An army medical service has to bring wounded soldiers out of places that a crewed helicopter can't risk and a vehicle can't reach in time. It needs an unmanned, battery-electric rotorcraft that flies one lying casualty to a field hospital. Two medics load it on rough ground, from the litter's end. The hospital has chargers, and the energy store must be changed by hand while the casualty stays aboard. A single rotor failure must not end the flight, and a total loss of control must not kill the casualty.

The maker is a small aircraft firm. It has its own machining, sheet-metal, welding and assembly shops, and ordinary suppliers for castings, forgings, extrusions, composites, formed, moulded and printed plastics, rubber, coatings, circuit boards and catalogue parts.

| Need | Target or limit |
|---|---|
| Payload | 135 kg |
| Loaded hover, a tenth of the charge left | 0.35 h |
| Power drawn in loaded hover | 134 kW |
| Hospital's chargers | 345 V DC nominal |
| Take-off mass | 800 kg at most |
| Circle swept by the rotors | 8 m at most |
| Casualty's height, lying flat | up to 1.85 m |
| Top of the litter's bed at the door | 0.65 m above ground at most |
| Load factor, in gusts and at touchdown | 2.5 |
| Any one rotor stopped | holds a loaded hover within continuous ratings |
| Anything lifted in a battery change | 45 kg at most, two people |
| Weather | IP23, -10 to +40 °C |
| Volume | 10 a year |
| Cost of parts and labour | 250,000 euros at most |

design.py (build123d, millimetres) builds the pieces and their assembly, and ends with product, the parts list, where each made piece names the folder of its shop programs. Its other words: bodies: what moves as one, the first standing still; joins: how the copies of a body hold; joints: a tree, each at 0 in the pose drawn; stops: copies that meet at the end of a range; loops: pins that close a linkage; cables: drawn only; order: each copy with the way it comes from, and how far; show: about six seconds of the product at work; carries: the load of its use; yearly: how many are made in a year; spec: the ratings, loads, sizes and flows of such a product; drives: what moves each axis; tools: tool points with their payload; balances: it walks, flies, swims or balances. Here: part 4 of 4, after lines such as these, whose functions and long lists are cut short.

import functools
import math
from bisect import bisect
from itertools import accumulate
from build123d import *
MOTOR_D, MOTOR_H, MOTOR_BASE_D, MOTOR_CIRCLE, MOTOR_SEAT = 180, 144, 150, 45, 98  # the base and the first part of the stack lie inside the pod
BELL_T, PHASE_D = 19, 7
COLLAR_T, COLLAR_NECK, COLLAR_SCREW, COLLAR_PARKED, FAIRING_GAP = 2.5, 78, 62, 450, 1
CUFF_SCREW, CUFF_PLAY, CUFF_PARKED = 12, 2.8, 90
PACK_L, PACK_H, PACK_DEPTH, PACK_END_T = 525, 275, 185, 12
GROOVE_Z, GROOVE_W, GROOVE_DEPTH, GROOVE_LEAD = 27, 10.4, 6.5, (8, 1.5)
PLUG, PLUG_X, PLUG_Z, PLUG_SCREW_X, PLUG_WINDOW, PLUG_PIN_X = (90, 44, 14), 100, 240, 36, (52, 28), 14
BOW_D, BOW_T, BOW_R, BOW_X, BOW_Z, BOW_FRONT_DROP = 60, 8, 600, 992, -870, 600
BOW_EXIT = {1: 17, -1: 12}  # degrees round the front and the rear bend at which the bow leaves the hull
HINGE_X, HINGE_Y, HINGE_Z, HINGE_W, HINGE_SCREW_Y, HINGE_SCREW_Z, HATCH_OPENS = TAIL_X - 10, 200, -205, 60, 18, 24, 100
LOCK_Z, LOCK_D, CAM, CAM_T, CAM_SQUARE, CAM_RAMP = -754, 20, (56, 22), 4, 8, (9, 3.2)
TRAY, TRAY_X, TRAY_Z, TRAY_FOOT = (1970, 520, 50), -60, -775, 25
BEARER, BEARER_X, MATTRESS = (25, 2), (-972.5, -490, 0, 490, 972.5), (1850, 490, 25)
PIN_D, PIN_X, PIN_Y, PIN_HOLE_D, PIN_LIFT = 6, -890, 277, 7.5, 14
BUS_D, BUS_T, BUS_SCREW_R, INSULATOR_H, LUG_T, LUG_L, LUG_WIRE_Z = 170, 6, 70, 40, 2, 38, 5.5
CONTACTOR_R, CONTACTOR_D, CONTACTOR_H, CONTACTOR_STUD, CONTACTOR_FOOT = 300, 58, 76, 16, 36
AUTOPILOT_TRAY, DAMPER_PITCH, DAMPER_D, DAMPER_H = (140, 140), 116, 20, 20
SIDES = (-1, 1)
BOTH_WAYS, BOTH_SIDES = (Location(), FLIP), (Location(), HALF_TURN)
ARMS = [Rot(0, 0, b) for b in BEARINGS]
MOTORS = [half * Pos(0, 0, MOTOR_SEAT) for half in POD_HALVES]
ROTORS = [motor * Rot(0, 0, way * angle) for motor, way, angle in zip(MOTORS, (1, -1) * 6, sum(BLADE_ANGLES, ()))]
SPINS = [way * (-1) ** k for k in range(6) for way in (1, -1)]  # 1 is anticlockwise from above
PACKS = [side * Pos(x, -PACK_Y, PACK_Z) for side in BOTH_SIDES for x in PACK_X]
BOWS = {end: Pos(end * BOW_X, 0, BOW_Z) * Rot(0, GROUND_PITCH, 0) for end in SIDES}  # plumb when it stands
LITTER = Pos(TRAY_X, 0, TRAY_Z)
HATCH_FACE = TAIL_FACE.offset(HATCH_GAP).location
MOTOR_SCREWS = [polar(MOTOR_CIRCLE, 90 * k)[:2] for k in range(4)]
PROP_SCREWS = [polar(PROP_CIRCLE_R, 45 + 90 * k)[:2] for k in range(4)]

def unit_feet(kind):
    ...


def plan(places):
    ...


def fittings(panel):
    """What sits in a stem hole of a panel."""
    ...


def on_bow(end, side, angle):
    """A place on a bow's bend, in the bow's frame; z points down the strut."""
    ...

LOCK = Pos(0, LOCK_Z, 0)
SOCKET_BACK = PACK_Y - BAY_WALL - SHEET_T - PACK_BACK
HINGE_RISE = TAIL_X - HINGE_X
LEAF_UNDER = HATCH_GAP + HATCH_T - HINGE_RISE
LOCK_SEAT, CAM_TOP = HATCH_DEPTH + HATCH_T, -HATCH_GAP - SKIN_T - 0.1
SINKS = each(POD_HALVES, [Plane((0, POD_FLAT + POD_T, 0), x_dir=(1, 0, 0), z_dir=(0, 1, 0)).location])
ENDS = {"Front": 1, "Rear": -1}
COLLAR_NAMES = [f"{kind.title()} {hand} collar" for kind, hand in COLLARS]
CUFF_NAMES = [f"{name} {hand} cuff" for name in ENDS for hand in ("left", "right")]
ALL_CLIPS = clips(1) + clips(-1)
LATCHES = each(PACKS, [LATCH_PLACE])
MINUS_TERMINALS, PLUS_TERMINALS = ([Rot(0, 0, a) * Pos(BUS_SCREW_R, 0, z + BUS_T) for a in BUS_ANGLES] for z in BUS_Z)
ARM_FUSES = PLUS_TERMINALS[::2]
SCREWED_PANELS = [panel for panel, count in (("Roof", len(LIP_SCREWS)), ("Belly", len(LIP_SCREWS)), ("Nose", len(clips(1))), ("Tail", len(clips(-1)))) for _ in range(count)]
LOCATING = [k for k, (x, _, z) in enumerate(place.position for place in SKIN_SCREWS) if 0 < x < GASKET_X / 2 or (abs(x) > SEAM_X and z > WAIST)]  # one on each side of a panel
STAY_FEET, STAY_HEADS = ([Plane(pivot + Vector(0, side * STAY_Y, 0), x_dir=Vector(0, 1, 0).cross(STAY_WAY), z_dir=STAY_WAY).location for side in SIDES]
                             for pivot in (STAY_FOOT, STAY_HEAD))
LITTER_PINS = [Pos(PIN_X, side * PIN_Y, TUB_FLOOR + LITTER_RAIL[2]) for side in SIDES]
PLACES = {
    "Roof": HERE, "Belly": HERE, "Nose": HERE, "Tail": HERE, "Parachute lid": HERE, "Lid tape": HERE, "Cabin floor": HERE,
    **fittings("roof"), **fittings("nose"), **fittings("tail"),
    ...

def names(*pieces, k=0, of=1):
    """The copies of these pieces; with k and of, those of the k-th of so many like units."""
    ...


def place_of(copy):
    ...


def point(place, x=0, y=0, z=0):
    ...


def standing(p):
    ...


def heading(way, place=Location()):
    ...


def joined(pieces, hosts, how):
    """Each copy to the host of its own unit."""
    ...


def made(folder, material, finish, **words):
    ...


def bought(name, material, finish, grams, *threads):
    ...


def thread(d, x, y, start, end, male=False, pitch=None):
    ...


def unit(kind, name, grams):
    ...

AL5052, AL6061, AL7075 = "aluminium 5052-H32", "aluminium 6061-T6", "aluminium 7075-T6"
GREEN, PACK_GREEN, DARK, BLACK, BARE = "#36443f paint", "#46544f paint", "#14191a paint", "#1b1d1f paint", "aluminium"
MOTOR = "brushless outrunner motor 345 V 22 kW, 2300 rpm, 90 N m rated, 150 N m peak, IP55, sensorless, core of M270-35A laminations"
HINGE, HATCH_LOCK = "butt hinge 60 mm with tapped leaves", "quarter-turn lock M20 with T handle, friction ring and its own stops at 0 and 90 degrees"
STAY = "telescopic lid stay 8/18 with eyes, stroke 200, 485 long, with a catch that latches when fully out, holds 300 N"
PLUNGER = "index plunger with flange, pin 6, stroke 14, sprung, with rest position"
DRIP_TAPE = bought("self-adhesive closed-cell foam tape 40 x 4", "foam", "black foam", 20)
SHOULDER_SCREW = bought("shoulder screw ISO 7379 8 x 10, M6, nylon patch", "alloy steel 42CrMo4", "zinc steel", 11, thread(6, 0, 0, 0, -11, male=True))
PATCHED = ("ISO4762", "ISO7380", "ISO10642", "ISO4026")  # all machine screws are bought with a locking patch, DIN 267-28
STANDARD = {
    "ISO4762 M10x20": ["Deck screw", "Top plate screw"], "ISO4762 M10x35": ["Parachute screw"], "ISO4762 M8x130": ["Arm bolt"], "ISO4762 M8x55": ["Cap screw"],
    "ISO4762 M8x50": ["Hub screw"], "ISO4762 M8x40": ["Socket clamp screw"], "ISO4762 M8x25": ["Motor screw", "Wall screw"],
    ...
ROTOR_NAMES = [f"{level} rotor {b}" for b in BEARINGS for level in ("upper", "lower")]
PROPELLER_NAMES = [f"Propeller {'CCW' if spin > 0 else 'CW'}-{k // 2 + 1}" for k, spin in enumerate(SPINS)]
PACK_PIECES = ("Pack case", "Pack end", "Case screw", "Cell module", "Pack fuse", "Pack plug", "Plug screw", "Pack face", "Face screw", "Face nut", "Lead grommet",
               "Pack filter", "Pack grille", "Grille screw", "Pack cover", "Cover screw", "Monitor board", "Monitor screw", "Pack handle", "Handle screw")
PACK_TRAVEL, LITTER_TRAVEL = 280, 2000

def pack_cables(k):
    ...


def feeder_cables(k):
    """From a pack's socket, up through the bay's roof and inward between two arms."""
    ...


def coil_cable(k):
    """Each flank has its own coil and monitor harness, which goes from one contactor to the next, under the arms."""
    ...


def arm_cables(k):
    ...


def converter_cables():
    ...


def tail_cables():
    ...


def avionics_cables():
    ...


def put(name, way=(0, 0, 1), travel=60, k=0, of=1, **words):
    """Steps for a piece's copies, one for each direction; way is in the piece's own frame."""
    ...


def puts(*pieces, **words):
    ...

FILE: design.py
def built(name, first, steps, way, place=Location(), travel=100, **words):
    """A group that is built aside on its first copies, and then put in."""
    return [{"group": name, "steps": [{"put": first}, *steps]}, {"put": [f"@{name}"], "from": heading(way, place), "travel": travel, **words}]


def led_in(copy, *moves):
    """A step along several straight moves in the airframe, from the copy's place outward."""
    return {"put": [copy], "path": [[round(Vector(move).length * v, 3) for v in heading(move)] for move in moves]}


def frame_steps():
    steps = [{"put": ["Cabin floor-1"]}, *put("Cabin wall", (0, 0, -1)), *puts("Floor rivet", "Litter rail", "Litter rail screw")]
    for k in range(2):
        bay = dict(k=k, of=2)
        ribs = [step for i in range(3 * k, 3 * k + 3) for step in built(f"rib {i + 1}", [f"Bay rib-{i + 1}"], put("Latch nut", k=i, of=6), (0, -1, 0), PACKS[i], 300)]
        steps += built(f"bay {k + 1}", names("Battery bay", **bay),
                       [*put("Lip nut", travel=8, **bay), *ribs, *put("Rib rivet", travel=12, **bay),
                        *put("Pack rail", travel=15, **bay), *put("Pack socket", (0, 0, -1), 220, **bay),
                        *puts("Rail screw", "Socket screw", "Grommet", "Skin gasket", travel=20, **bay)], (0, -1, 0), BOTH_SIDES[k])
    for k, clip in enumerate(ALL_CLIPS):
        one = dict(k=k, of=len(ALL_CLIPS))
        bulkheads = [*put("Front bulkhead"), *put("Rear bulkhead", (0, 0, -1))] * (k == 0)
        steps += bulkheads + built(f"clip {k + 1}", names("Skin clip", **one), puts("Clip nut", "Clip gasket", travel=8, **one), (0, 0, 1), clip, 40)
    steps += put("Gear post", (1, 1, 0), 40) + puts("Wall rivet", "Bay rivet", "Sill rivet", "Post wall rivet", "Post rivet", "Clip rivet", travel=16)
    steps += puts("Edge trim", "Front buffer", "Buffer screw", "Bulkhead bracket", "Bulkhead bracket screw", travel=16)
    return steps + [*put("Bow clamp", (1, 0, 0)), *put("Wall screw", travel=30)]


def deck_steps():
    steps = [*put("Standoff", (0, 0, -1), 20), *put("Arm socket", travel=140), *put("Arm saddle", (0, 1, 0)), *puts("Deck screw", "Inner saddle screw", travel=30)]
    minus, plus = (dict(k=k, of=2, travel=20) for k in range(2))
    steps += puts("Bus insulator", "Bus plate", "Cable lug", "Lug screw", **minus) + puts("Bus insulator", "Bus plate", **plus)
    for k, fuse in enumerate(ARM_FUSES):
        one = dict(k=k, of=len(ARM_FUSES), travel=20)
        lug = put("Cable lug", k=len(MINUS_TERMINALS) + k, of=len(PLACES["Cable lug"]), travel=20)
        steps += built(f"fuse {k + 1}", [f"Arm fuse-{k + 1}"], put("Fuse screw", **one) + lug + put("Fuse nut", **one), (-1, 0, 1), fuse, 60)
    steps += put("Cable lug", k=3, of=4, travel=20) + put("Lug screw", **plus)  # the last quarter of the lugs are the packs' plus leads
    steps += puts("Signal hub", "Bus nut", "Contactor", "Converter", "Converter fuse", "Avionics battery", "Termination unit", "Damper", "Unit screw", "Power board", "Board screw", travel=30)
    steps += built("autopilot", ["Autopilot tray-1"], puts("Autopilot", "Autopilot screw"), (0, 0, 1)) + put("Tray screw")
    return built("deck", ["Deck-1"], steps, (0, 0, 1)) + put("Deck rivet", travel=12) + put("Backing bar", (0, 0, -1), 20) + put("Backing rivet", travel=20) + [
        led_in(copy, (0, 0, -40), (0, math.copysign(300, place_of(copy).position.Y), 0)) for copy in names("Outer saddle screw")]


def gear_steps():
    steps = []
    for name in ENDS:
        steps += [{"put": [f"{name} bow-1"], "from": heading((0, 0, 1), BOWS[1]), "travel": 60},
                  *({"put": [f"{name} {hand} cuff-1"], "along": f"{name} bow-1"} for hand in ("left", "right"))]
    steps = [*steps[1:], *put("Cuff insert", travel=20), *put("Skid", (0, 0, -1)), *put("Skid shoe", (0, 0, -1)), *put("Skid plug", travel=30)]
    return built("landing gear", ["Front bow-1"], steps, (0, 0, -1), travel=300) + put("Bow cap", (0, -1, 0), 45) + put("Cap screw", travel=70)


def litter_steps():
    steps = [*put("Litter bearer", (0, 0, -1)), *put("Mattress"), *put("Belt", travel=90), *put("Belt rivet", travel=12)]
    plungers = [{"put": names("Plunger body", "Litter pin", k=k, of=2), "from": heading((0, 0, 1)), "travel": 20} for k in range(2)]
    return built("litter", ["Litter tray-1"], steps, (-1, 0, 0), travel=LITTER_TRAVEL) + plungers + put("Plunger screw", travel=20)


def collars_aside(*arms):
    """The collars wait further out on the arms while a panel goes on."""
    return {copy: [COLLAR_PARKED * v for v in heading((1, 0, 0), ARMS[k])] for k in arms for copy in (f"{COLLAR_NAMES[k]}-1", f"Collar insert-{k + 1}")}


def cuffs_aside(end):
    """The cuffs wait further down the struts while the nose or the tail goes on."""
    chord, first = BOW_EXIT[end] + CUFF_SCREW - 0.5 + math.degrees(CUFF_PARKED / 2 / BOW_R), 1 - end
    return {copy: [CUFF_PARKED * v for v in heading((0, 0, 1), BOWS[end] * on_bow(end, side, chord))]
            for k, side in enumerate((1, -1), first) for copy in (f"{CUFF_NAMES[k]}-1", f"Cuff insert-{k + 1}")}


def end_steps():
    hatch = [*put("Hatch seal", (0, 0, -1)), {"put": ["Lock housing-1", "Lock handle-1"], "from": heading((-1, 0, 0)), "travel": 70}, *put("Lock nut"),
             *({"put": names("Hinge base", "Hinge leaf", k=k, of=2), "from": heading((-1, 0, 0)), "travel": 30} for k in range(2)), *put("Hatch screw")]
    tail = [*puts(*fittings("tail"), "Key switch", "Stop button", "Panel nut", travel=50), *built("hatch", ["Hatch-1"], hatch, (-1, 0, 0)), *put("Hinge screw", travel=30),
            *put("Lock cam", (0, 0, -1)), *put("Cam screw")]
    stays = [{"put": names("Stay rod", "Stay tube", k=k, of=2), "from": heading((0, -side, 0)), "travel": 30} for k, side in enumerate(SIDES)]
    return (stays + put("Spring foot screw", travel=30) + put("Hatch bracket", (0, 1, 0), 30) + put("Spring head screw", travel=30)
            + built("nose", ["Nose-1"], puts(*fittings("nose")) + put("Nose drip strip", (0, 0, -1), 20), (1, 0, 0), travel=300, aside={**cuffs_aside(1), **collars_aside(0, 5)})
            + built("tail", ["Tail-1"], put("Tail drip strip", (0, 0, -1), 20) + tail, (-1, 0, 0), travel=300, aside={**cuffs_aside(-1), **collars_aside(2, 3)})
            + put("Hatch bracket screw", travel=30))


def skin_screw_steps():
    """The last quarter, those of the clips, lie partly under the collars."""
    return [step for k in range(4) for step in puts("Skin washer", "Skin bush", "Skin screw", travel=25, k=k, of=4, **({"aside": collars_aside(0, 2, 3, 5)} if k == 3 else {}))]


def arm_steps(k):
    arm = dict(k=k, of=6)
    webs = [{"put": [web], "from": heading((1, 0, 0), ARMS[k]), "travel": 200} for web in names("Pod web", **arm)]
    middle, root, tip = (names("Cable bung", **arm)[i] for i in (1, 0, 2))
    bungs = [{"put": [bung], "from": heading((way, 0, 0), ARMS[k]), "travel": travel} for bung, way, travel in ((middle, -1, 1250), (root, -1, 300), (tip, 1, 300))]
    steps = [*bungs, *put(COLLAR_NAMES[k], (-1, 0, 0), 1300), *put("Collar insert", travel=20, **arm), *webs, *put("Pod bolt", travel=150, **arm), *put("Pod nut", travel=30, **arm)]
    for i in (2 * k, 2 * k + 1):
        half = dict(k=i, of=12)
        motor = names("Motor stator", "Motor winding", "Motor bearing", "Motor magnet ring", "Motor bell", **half)
        steps += built(f"motor {i + 1}", motor, [*put("Motor plate", (0, 0, -1), **half), *put("Motor screw", **half)], (0, 0, 1), MOTORS[i], 60)
    steps += put("Web screw", travel=35, **arm) + put("Pod shell", (0, 1, 0), 150, **arm)
    for i in (2 * k, 2 * k + 1):
        half = dict(k=i, of=12)
        steps += built(f"controller {i + 1}", names("Heat sink", **half), [*put("Speed controller", (0, 0, -1), **half), *put("Controller screw", **half)], (0, 0, 1), SINKS[i], 60)
    tube = names("Left arm tube", "Right arm tube")[k]
    return built(f"arm {k + 1}", [tube], steps + put("Sink screw", **arm), (1, 0, 0), ARMS[k], 1200)


def roof_steps():
    return (put("Socket clamp screw") + built("top plate", ["Top plate-1"], puts("Radio", "Satellite receiver", "Top unit screw"), (0, 0, 1))
            + put("Top plate screw") + put("Arm bolt", travel=160) + puts("Parachute", "Parachute screw")
            + built("roof", ["Roof-1"], puts(*fittings("roof"), "Lid tape", "Parachute lid"), (0, 0, 1), travel=400, aside=collars_aside(*range(6)))
            + end_steps() + skin_screw_steps() + puts("Collar screw", "Cuff screw", travel=25))


def pack_steps(k):
    pack, out = dict(k=k, of=6), (0, -1, 0)
    steps = [*puts("Pack plug", "Plug screw", **pack), *put("Cell module", out, 200, **pack), *put("Pack fuse", (0, -1, 0), 200, **pack),
             *puts("Pack end", "Case screw", "Pack handle", "Handle screw", **pack),
             *built(f"face {k + 1}", names("Pack face", **pack), put("Face nut", travel=8, **pack), out, PACKS[k]),
             *puts("Face screw", "Lead grommet", "Pack filter", "Pack grille", "Grille screw", **pack),
             *built(f"monitor {k + 1}", names("Pack cover", **pack), puts("Monitor board", "Monitor screw", **pack), out, PACKS[k]), *put("Cover screw", **pack)]
    return built(f"pack {k + 1}", names("Pack case", **pack), steps, out, PACKS[k], PACK_TRAVEL)


def propeller_steps():
    return [{"put": [name], "from": heading((0, 0, 1), rotor), "travel": 40} for name, rotor in zip(PROPELLER_NAMES, ROTORS)] + puts("Hub washer", "Hub screw")


def spin(turns):
    return {name: 360 * turns * hand for name, hand in zip(ROTOR_NAMES, SPINS)}


def joint(name, kind, on, place, way=(0, 0, 1), **words):
    return {"name": name, "type": kind, "on": on, "moves": name, "at": standing(place.position), "axis": heading(way, place), **words}


product = {
    "name": "Medical evacuation drone (coaxial hexacopter)",
    "yearly": 10,
    "pieces": {
        "Roof": made("roof", "ASA", GREEN),
        "Belly": made("belly", "ASA", GREEN),
        "Nose": made("nose", "ASA", GREEN),
        "Tail": made("tail", "ASA", GREEN),
        "Parachute lid": made("parachute_lid", "ASA", GREEN),
        "Hatch": made("hatch", "ASA", GREEN),
        "Pod shell": made("pod_shell", "ASA", GREEN),
        "Front left collar": made("front_left_collar", "PA12", GREEN),
        "Front right collar": made("front_right_collar", "PA12", GREEN),
        "Middle left collar": made("middle_left_collar", "PA12", GREEN),
        "Middle right collar": made("middle_right_collar", "PA12", GREEN),
        "Rear left collar": made("rear_left_collar", "PA12", GREEN),
        "Rear right collar": made("rear_right_collar", "PA12", GREEN),
        "Front left cuff": made("front_left_cuff", "PA12", GREEN),
        "Front right cuff": made("front_right_cuff", "PA12", GREEN),
        "Front bow": made("front_bow", AL6061, GREEN),
        "Front bulkhead": made("front_bulkhead", AL6061, DARK),
        "Rear left cuff": made("rear_left_cuff", "PA12", GREEN),
        "Rear right cuff": made("rear_right_cuff", "PA12", GREEN),
        "Rear bow": made("rear_bow", AL6061, GREEN),
        "Rear bulkhead": made("rear_bulkhead", AL6061, DARK),
        "Left arm tube": made("left_arm_tube", AL7075, GREEN),
        "Right arm tube": made("right_arm_tube", AL7075, GREEN),
        "Skin gasket": made("skin_gasket", "foam", "black foam"),
        "Clip gasket": made("clip_gasket", "foam", "black foam"),
        "Hatch seal": made("hatch_seal", "foam", "black foam"),
        "Pack filter": made("pack_filter", "foam", "black foam"),
        "Mattress": made("mattress", "foam", "#3c4a36 plastic"),
        "Skin clip": made("skin_clip", AL5052, BARE),
        "Cabin floor": made("cabin_floor", AL5052, BARE),
        "Battery bay": made("battery_bay", AL5052, DARK),
        "Bay rib": made("bay_rib", AL5052, DARK),
        "Deck": made("deck", AL7075, BARE),
        "Top plate": made("top_plate", AL7075, BARE),
        "Arm socket": made("arm_socket", AL7075, BARE),
        "Arm saddle": made("arm_saddle", AL6061, BARE),
        "Pod web": made("pod_web", AL6061, BARE),
        "Motor plate": made("motor_plate", AL6061, BARE),
        "Heat sink": made("heat_sink", AL6061, "#6f7a78 paint"),
        "Hub washer": made("hub_washer", AL7075, BLACK),
        "Skid": made("skid", AL6061, GREEN),
        "Skid shoe": made("skid_shoe", "PA12", GREEN),
        "Bow clamp": made("bow_clamp", AL6061, BARE),
        "Bow cap": made("bow_cap", AL6061, BARE),
        "Pack case": made("pack_case", AL5052, PACK_GREEN),
        "Pack end": made("pack_end", AL6061, BARE),
        "Pack face": made("pack_face", AL6061, PACK_GREEN),
        "Pack grille": made("pack_grille", AL5052, PACK_GREEN),
        "Pack cover": made("pack_cover", "PA12", PACK_GREEN),
        "Pack rail": made("pack_rail", "acetal (POM)", "black plastic"),
        "Pack latch": made("pack_latch", AL6061, BLACK),
        "Monitor board": made("monitor_board", "FR4", "green"),
        "Power board": made("power_board", "FR4", "green"),
        "Litter tray": made("litter_tray", AL5052, BARE),
        "Litter bearer": made("litter_bearer", AL6061, BARE),
        "Litter rail": made("litter_rail", "acetal (POM)", "black plastic"),
        "Bus plate": made("bus_plate", "copper", "copper"),
        "Autopilot tray": made("autopilot_tray", AL5052, BARE),
        "Cabin wall": made("cabin_wall", AL5052, BARE),
        "Gear post": made("gear_post", AL6061, BARE),
        "Skin bush": made("skin_bush", AL6061, GREEN),
        "Skin washer": made("skin_washer", "foam", "black foam"),
        "Cable bung": made("cable_bung", "foam", "black foam"),
        "Hatch bracket": made("hatch_bracket", AL6061, BARE),
        "Bulkhead bracket": made("bulkhead_bracket", AL6061, BARE),
        "Backing bar": made("backing_bar", AL6061, BARE),
        **{name: {"bought": size + " nylon patch" * size.startswith(PATCHED), "finish": "zinc steel"} for size, users in STANDARD.items() for name in users},
        "Latch screw": SHOULDER_SCREW,
        "Spring foot screw": SHOULDER_SCREW,
        "Spring head screw": SHOULDER_SCREW,
        "Motor stator": bought(MOTOR, AL6061, BLACK, 3300, *(thread(8, x, y, 0, 14) for x, y in MOTOR_SCREWS)),
        "Motor winding": bought(MOTOR, "copper", "copper", 1600),
        "Motor bearing": bought(MOTOR, "bearing steel 100Cr6", "steel", 110),
        "Motor magnet ring": bought(MOTOR, "mild steel S235", "steel", 2250),
        "Motor bell": bought(MOTOR, AL7075, BLACK, 910, *(thread(8, x, y, MOTOR_H, MOTOR_H - BELL_T) for x, y in PROP_SCREWS)),
        "Propeller CCW": bought("carbon propeller 75 x 37 inch, CCW", "carbon fibre", "#202426 plastic", 1300),
        "Propeller CW": bought("carbon propeller 75 x 37 inch, CW", "carbon fibre", "#202426 plastic", 1300),
        "Speed controller": bought("motor speed controller 450 V 120 A, CAN, potted, with a 500 V DC 100 A fuse behind its terminals, shorts the phases when its supply is cut", AL6061, BLACK, 850),
        "Cell module": bought("lithium-ion battery module 96S 345 V 25 Ah, 200 A peak, with cell protection and thermistors", "PC", "#3a6ea5 plastic", 33000),
        "Pack fuse": bought("fuse 500 V DC 200 A", "PBT-GF30", "white plastic", 110),
        "Arm fuse": bought("fuse 500 V DC 200 A, breaks 20 kA, with offset M6 bolt tags", "copper", "tin", 55),
        "Pack plug": bought("blind-mate plug 500 V 200 A with earth and signal pins, touch-proof", "PBT-GF30", "orange plastic", 120,
                            *(thread(5, side * PLUG_SCREW_X, 0, 0, PLUG[2]) for side in SIDES)),
        "Pack socket": bought("floating blind-mate socket 500 V 200 A with earth and signal pins, touch-proof", "PBT-GF30", "orange plastic", 200,
                              *(thread(5, side * PLUG_SCREW_X, 0, SOCKET_BACK, SOCKET_BACK - 14) for side in SIDES)),
        "Pack handle": bought("offset bow handle, aluminium, 128 centres, feet with centring spigots for M5, carries 1000 N", AL6061, BLACK, 110),
        "Lead grommet": bought("grommet 12 mm for a 20 mm hole", "rubber EPDM", "black rubber", 3),
        "Grommet": bought("grommet 26 mm for a 34 mm hole", "rubber EPDM", "black rubber", 6),
        "Edge trim": bought("clip-on edge trim for 3 mm sheet, 1130 long", "rubber EPDM", "black rubber", 90),
        "Contactor": bought("contactor 900 V 200 A with precharge, coil 24 V 2 W", "PBT-GF30", "black plastic", 430,
                            *(thread(5, side * CONTACTOR_FOOT, 0, 0, 8) for side in SIDES)),
        "Bus insulator": bought("stand-off insulator 40 mm M8 1000 V", "bakelite", "#8c2b1c plastic", 85,
                                thread(8, 0, 0, 0, -16, male=True), thread(8, 0, 0, INSULATOR_H, INSULATOR_H - 15)),
        "Signal hub": bought("CAN hub, 8 ports, insulated M8 stud", "PBT-GF30", "black plastic", 120, thread(8, 0, 0, 0, -16, male=True)),
        "Cable lug": bought("crimp lug 25 mm2 M6", "copper", "tin", 14),
        "Converter": unit("converter", "isolated DC converter 200-420 V to 24 V 150 W", 480),
        "Avionics battery": unit("battery", "lithium-ion backup battery 22 V 5 Ah in a case, with charger, protection, fuse and thermistor", 760),
        "Termination unit": unit("termination", "flight termination unit 24 V with receiver and two normally closed 2 A kill contacts, which latch open 1 s before it fires", 220),
        "Radio": unit("radio", "telemetry radio 5 V 2 W", 120),
        "Satellite receiver": unit("receiver", "GNSS RTK receiver with antenna and compass 5 V", 130),
        "Autopilot": unit("autopilot", "flight controller 5 V with three IMUs and barometer", 300),
        "Damper": bought("rubber mount 20 x 20, M5 both ends", "rubber NR", "black rubber", 14, thread(5, 0, 0, 0, 9.5), thread(5, 0, 0, DAMPER_H, DAMPER_H - 9.5)),
        "Front buffer": bought("rubber buffer 24 x 15, M5", "rubber NR", "black rubber", 12, thread(5, 0, 0, 0, 9.5)),
        "Stay rod": bought(STAY, "stainless steel 304", "chrome", 100),
        "Stay tube": bought(STAY, "mild steel S235", BLACK, 130),
        "Plunger body": bought(PLUNGER, "zinc", "zinc steel", 28),
        "Litter pin": bought(PLUNGER, "stainless steel 420", "stainless steel", 16),
        "Converter fuse": bought("fuse 1000 V DC 4 A, 10 x 38, in a touch-proof holder", "PBT-GF30", "black plastic", 40,
                                 *(thread(5, x, y, 0, 10) for x, y in plan(unit_feet("fuse")))),
        "Nose drip strip": DRIP_TAPE,
        "Tail drip strip": DRIP_TAPE,
        "Parachute": bought("ballistic rescue parachute for 800 kg, in its container", "PC", "#b8341f plastic", 19000),
        "Rod antenna": bought("rod antenna 868 MHz", "PC", DARK, 110),
        "Whip antenna": bought("whip antenna LTE", "PC", DARK, 45),
        "Stub antenna": bought("stub antenna 433 MHz", "PC", DARK, 45),
        "Rangefinder": bought("laser rangefinder 5 V 100 m, IP67", AL6061, BLACK, 150),
        "Radar altimeter": bought("radar altimeter 24 V, IP67", "PC", BLACK, 160),
        "Landing camera": bought("landing camera 24 V, IP67", AL6061, BLACK, 120),
        "Landing light": bought("LED landing light 24 V 6 W, IP67", "PC", "clear", 70),
        "Position light": bought("LED position light 24 V 2 W, IP67", "PC", "clear", 40),
        "Key switch": bought("key switch 22 mm 24 V 10 A, IP65", "stainless steel 304", "stainless steel", 70, thread(22, 0, 0, 0, -14, male=True, pitch=1)),
        "Stop button": bought("emergency stop button 22 mm 24 V 6 A with two normally closed contacts, IP65", "PA6", "#c0281e plastic", 60, thread(22, 0, 0, 0, -14, male=True, pitch=1)),
        "Panel nut": bought("panel nut M22 x 1", "brass C360", "nickel", 9, thread(22, 0, 0, 0, 5, pitch=1)),
        "Hinge base": bought(HINGE, "zinc", BLACK, 110, *(thread(5, side * HINGE_SCREW_Y, HINGE_SCREW_Z, -HINGE_RISE, 0) for side in SIDES)),
        "Hinge leaf": bought(HINGE, "zinc", BLACK, 100, *(thread(5, side * HINGE_SCREW_Y, -HINGE_SCREW_Z, LEAF_UNDER, LEAF_UNDER + 8) for side in SIDES)),
        "Lock housing": bought(HATCH_LOCK, "zinc", BLACK, 50, thread(LOCK_D, 0, 0, LOCK_SEAT, 2, male=True)),
        "Lock handle": bought(HATCH_LOCK, "zinc", BLACK, 120, thread(5, 0, 0, CAM_TOP - CAM_T + 0.1, CAM_TOP - CAM_T + 12)),
        "Lock cam": bought("ramped cam 45 x 4 with 8 mm square, for quarter-turn locks", "stainless steel 304", "stainless steel", 26),
        "Lid tape": bought("removable double-sided foam tape 10 x 2.4", "foam", "black foam", 15),
        "Skid plug": bought("rubber tube plug for 48 x 2.5", "rubber EPDM", "black rubber", 20),
        "Belt": bought("patient belt 50 mm with buckle and steel end tabs", "fabric", "black fabric", 220),
    },
    "bodies": {
        "airframe": ["Deck-1"],
        **{name: [PROPELLER_NAMES[k], *names("Motor bell", "Motor magnet ring", "Hub washer", "Hub screw", k=k, of=12)] for k, name in enumerate(ROTOR_NAMES)},
        **{f"pack {k + 1}": names(*PACK_PIECES, k=k, of=6) for k in range(6)},
        **{f"latch {k + 1}": [f"Pack latch-{k + 1}"] for k in range(6)},
        "hatch": names("Hatch", "Hatch seal", "Hinge leaf", "Hatch screw", "Hatch bracket", "Hatch bracket screw", "Spring head screw", "Lock housing", "Lock nut"),
        **{f"{body} {k + 1}": [f"{piece}-{k + 1}"] for body, piece in (("spring rod", "Stay rod"), ("spring", "Stay tube"), ("litter pin", "Litter pin")) for k in range(2)},
        "hatch lock": names("Lock handle", "Lock cam", "Cam screw"),
        "litter": names("Litter tray", "Litter bearer", "Mattress", "Belt", "Belt rivet"),
    },
    "joins": [
        *joined("Lip nut", "Battery bay", "press"), *joined("Clip nut", "Skin clip", "press"), *joined("Latch nut", "Bay rib", "press"), *joined("Standoff", "Deck", "press"),
        *joined("Face nut", "Pack face", "press"), *joined("Edge trim", "Front bulkhead, Rear bulkhead", "press"), *joined("Cable bung", "Left arm tube, Right arm tube", "press"),
        # The washers are double-sided foam. Those that locate a panel stick to it; the others keep their liner on that side, and let it slide.
        *([f"Skin washer-{k + 1}", f"{SCREWED_PANELS[k]}-1", "glue"] for k in LOCATING),
        *joined("Skin washer", "Skin bush", "glue"), *joined("Nose drip strip", "Nose", "glue"), *joined("Tail drip strip", "Tail", "glue"),
        *joined("Skin gasket", "Battery bay", "glue"), *joined("Clip gasket", "Skin clip", "glue"), *joined("Hatch seal", "Hatch", "glue"),
        *joined("Lid tape", "Roof", "glue"), *joined("Lid tape", "Parachute lid", "glue"),
        *(join for panel in ("roof", "nose", "tail") for name in fittings(panel) for join in joined(name, panel.title(), "glue")),
        *joined("Left arm tube, Right arm tube", "Arm socket", "clamp"), *joined("Pod web", "Left arm tube, Right arm tube", "glue"),
        *joined("Collar insert", ", ".join(COLLAR_NAMES), "press"), *joined("Cuff insert", ", ".join(CUFF_NAMES), "press"),
        *joined("Bow cap", "Front bow, Rear bow", "clamp"), *joined("Skid", "Front bow", "weld"), *joined("Skid", "Rear bow", "weld"),
        *joined("Skid shoe", "Skid", "glue"), *joined("Skid plug", "Skid", "press"),
        *joined("Cell module", "Pack case", "glue"), *joined("Pack fuse", "Cell module", "glue"), *joined("Pack filter", "Pack grille", "glue"),
        *joined("Litter bearer", "Litter tray", "glue"), *joined("Mattress", "Litter tray", "glue"),
    ],
    "joints": [
        *(joint(name, "hinge", "airframe", motor, (0, 0, way)) for name, motor, way in zip(ROTOR_NAMES, MOTORS, (1, -1) * 6)),
        # A wave washer is 1.6 high when free, and presses in a space of 0.7; it is drawn flat
        *(joint(f"latch {k + 1}", "hinge", "airframe", latch, holds_by=[f"Wave washer-{k + 1}", f"Pack latch-{k + 1}"]) for k, latch in enumerate(LATCHES)),
        *(joint(f"pack {k + 1}", "slide", "airframe", pack * Pos(PACK_L / 2, PACK_DEPTH / 2, GROOVE_Z), (0, -1, 0), range=[0, PACK_TRAVEL], comes_out=True, after={f"latch {k + 1}": 90})
          for k, pack in enumerate(PACKS)),
        joint("hatch", "hinge", "airframe", Pos(HINGE_X, 0, HINGE_Z), (0, 1, 0), range=[0, HATCH_OPENS], after={"hatch lock": 90}, holds_by=["Stay rod-1", "Stay tube-1"]),
        *(joint(f"spring rod {k + 1}", "hinge", "airframe", foot, (0, 1, 0)) for k, foot in enumerate(STAY_FEET)),
        *(joint(f"spring {k + 1}", "slide", f"spring rod {k + 1}", head) for k, head in enumerate(STAY_HEADS)),
        *(joint(f"litter pin {k + 1}", "slide", "airframe", pin, range=[0, PIN_LIFT], holds_by=names("Plunger body", "Litter pin", k=k, of=2)) for k, pin in enumerate(LITTER_PINS)),
        joint("hatch lock", "hinge", "hatch", HATCH_FACE * LOCK, range=[0, 90], holds_by=["Lock housing-1", "Lock handle-1"]),
        joint("litter", "slide", "airframe", LITTER, (-1, 0, 0), range=[0, LITTER_TRAVEL], comes_out=True,
              after={"hatch lock": 90, "hatch": HATCH_OPENS, "litter pin 1": PIN_LIFT, "litter pin 2": PIN_LIFT}),
    ],
    "loops": [{"between": [f"spring {k + 1}", "hatch"], "at": standing(head.position), "axis": heading((0, 1, 0))} for k, head in enumerate(STAY_HEADS)],

    "stops": [
        *({"joint": f"pack {k + 1}", "at": 0, "between": [f"Pack plug-{k + 1}", f"Pack socket-{k + 1}"]} for k in range(6)),
        {"joint": "hatch", "at": 0, "between": ["Hatch seal-1", "Tail-1"]},
        {"joint": "hatch", "at": HATCH_OPENS, "between": ["Stay tube-1", "Stay rod-1"]},
        *({"joint": f"litter pin {k + 1}", "at": 0, "between": names("Litter pin", "Plunger body", k=k, of=2)} for k in range(2)),
        {"joint": "litter", "at": 0, "between": [f"Litter bearer-{len(BEARER_X)}", "Front buffer-1"]},
    ],
    # The rated torque holds a loaded hover with a rotor out; the controllers limit the speed.
    "drives": [{"joint": name, "by": [f"Motor stator-{k + 1}", f"Motor bell-{k + 1}"], "rated": 90, "peak": 150, "speed": 13800} for k, name in enumerate(ROTOR_NAMES)],
    "tools": [{"on": "Litter tray-1", "at": standing(point(LITTER, 0, 0, TRAY[2])), "payload_kg": 135}],
    "carries": [{"on": ["Litter tray-1"], "newtons": 1325}],
    "balances": True,
    # Rails:
    #   345 V (403 V full): six packs of 96 cells and 25 Ah, each through its 200 A fuse and its contactor to the bus plates; 390 A in hover, 1,140 A at peak.
    #     A 25 mm2 pair (65 A in hover, 190 A at peak) and a CAN lead run in each arm to its two speed controllers, and three 10 mm2 phases (100 A at peak) go on to each motor.
    #     Each arm has a 200 A fuse on the plus plate, each speed controller one of 100 A behind its terminals, and each converter a 4 A fuse of its own. Both poles float, and the plugs' earth pins bond the cases to the frame.
    #   24 V, 6 A: two converters (J2, J3) and the avionics battery (J1), through diodes on the power board. The key switch lies in the battery's lead, and starts the craft;
    #     the left converter charges that battery. The board feeds the contactor coils and pack monitors (J5 right, J9 left), the tail's lights and sensors (J7) and the autopilot's trunk (J6); J6 and J7 have a fuse each.
    #     Each flank's coils have a circuit with its own fuse on the board. It passes a contact of the stop button (J4 right, J10 left) and then one of the termination unit (J8, J11);
    #     either device opens both circuits and drops all six contactors, and the converters with them.
    #   5 V, 2 A: from the power board, in the trunk, for the autopilot; this feeds and reads the receivers, radios and rangefinder, talks to the termination unit, and switches the landing lights.
    #   The termination unit has its own aerial and its own fused 24 V (J8). It opens its kill contacts, the speed controllers lose their supply and stop the rotors,
    #     and only then it fires the parachute; the autopilot has no part in this. The converters are dead by then, so the unit hangs on the key switch's lead until it has a capacitor. A grey lead stands for all the cores between its two plugs
    "cables": [*(c for k in range(6) for c in (*pack_cables(k), *feeder_cables(k), coil_cable(k), *arm_cables(k))), *converter_cables(), *tail_cables(), *avionics_cables()],
    "order": [*frame_steps(), *deck_steps(), *put("Belly", (0, 0, -1), 500), *gear_steps(), *litter_steps(), *(step for k in range(6) for step in arm_steps(k)), *roof_steps(),
              *(step for k in range(6) for step in pack_steps(k)), *puts("Pack latch", "Wave washer", "Latch screw", travel=30), *propeller_steps()],
    "show": [
        {"move": {"hatch lock": 90}, "seconds": 0.2}, {"move": {"hatch": HATCH_OPENS}, "seconds": 0.6}, {"move": {"litter pin 1": PIN_LIFT, "litter pin 2": PIN_LIFT}, "seconds": 0.2},
        {"move": {"litter": 1200}, "seconds": 0.7}, {"move": {"litter": 0}, "seconds": 0.7}, {"move": {"litter pin 1": 0, "litter pin 2": 0}, "seconds": 0.2},
        {"move": {"hatch": 0}, "seconds": 0.6}, {"move": {"hatch lock": 0}, "seconds": 0.2},
        {"light": True, "seconds": 0.2}, {"move": spin(1), "seconds": 1, "steady": True}, {"move": spin(4), "seconds": 1.8, "steady": True},
    ],
    # The mass is an estimate: 695 kg at take-off, less 135 kg of payload. Power and hours are those of a loaded hover, down to a tenth of the charge.
    "spec": {"grams": 560000, "volts": 345, "watts": 134000, "run_hours": 0.35, "ip": 23},
}
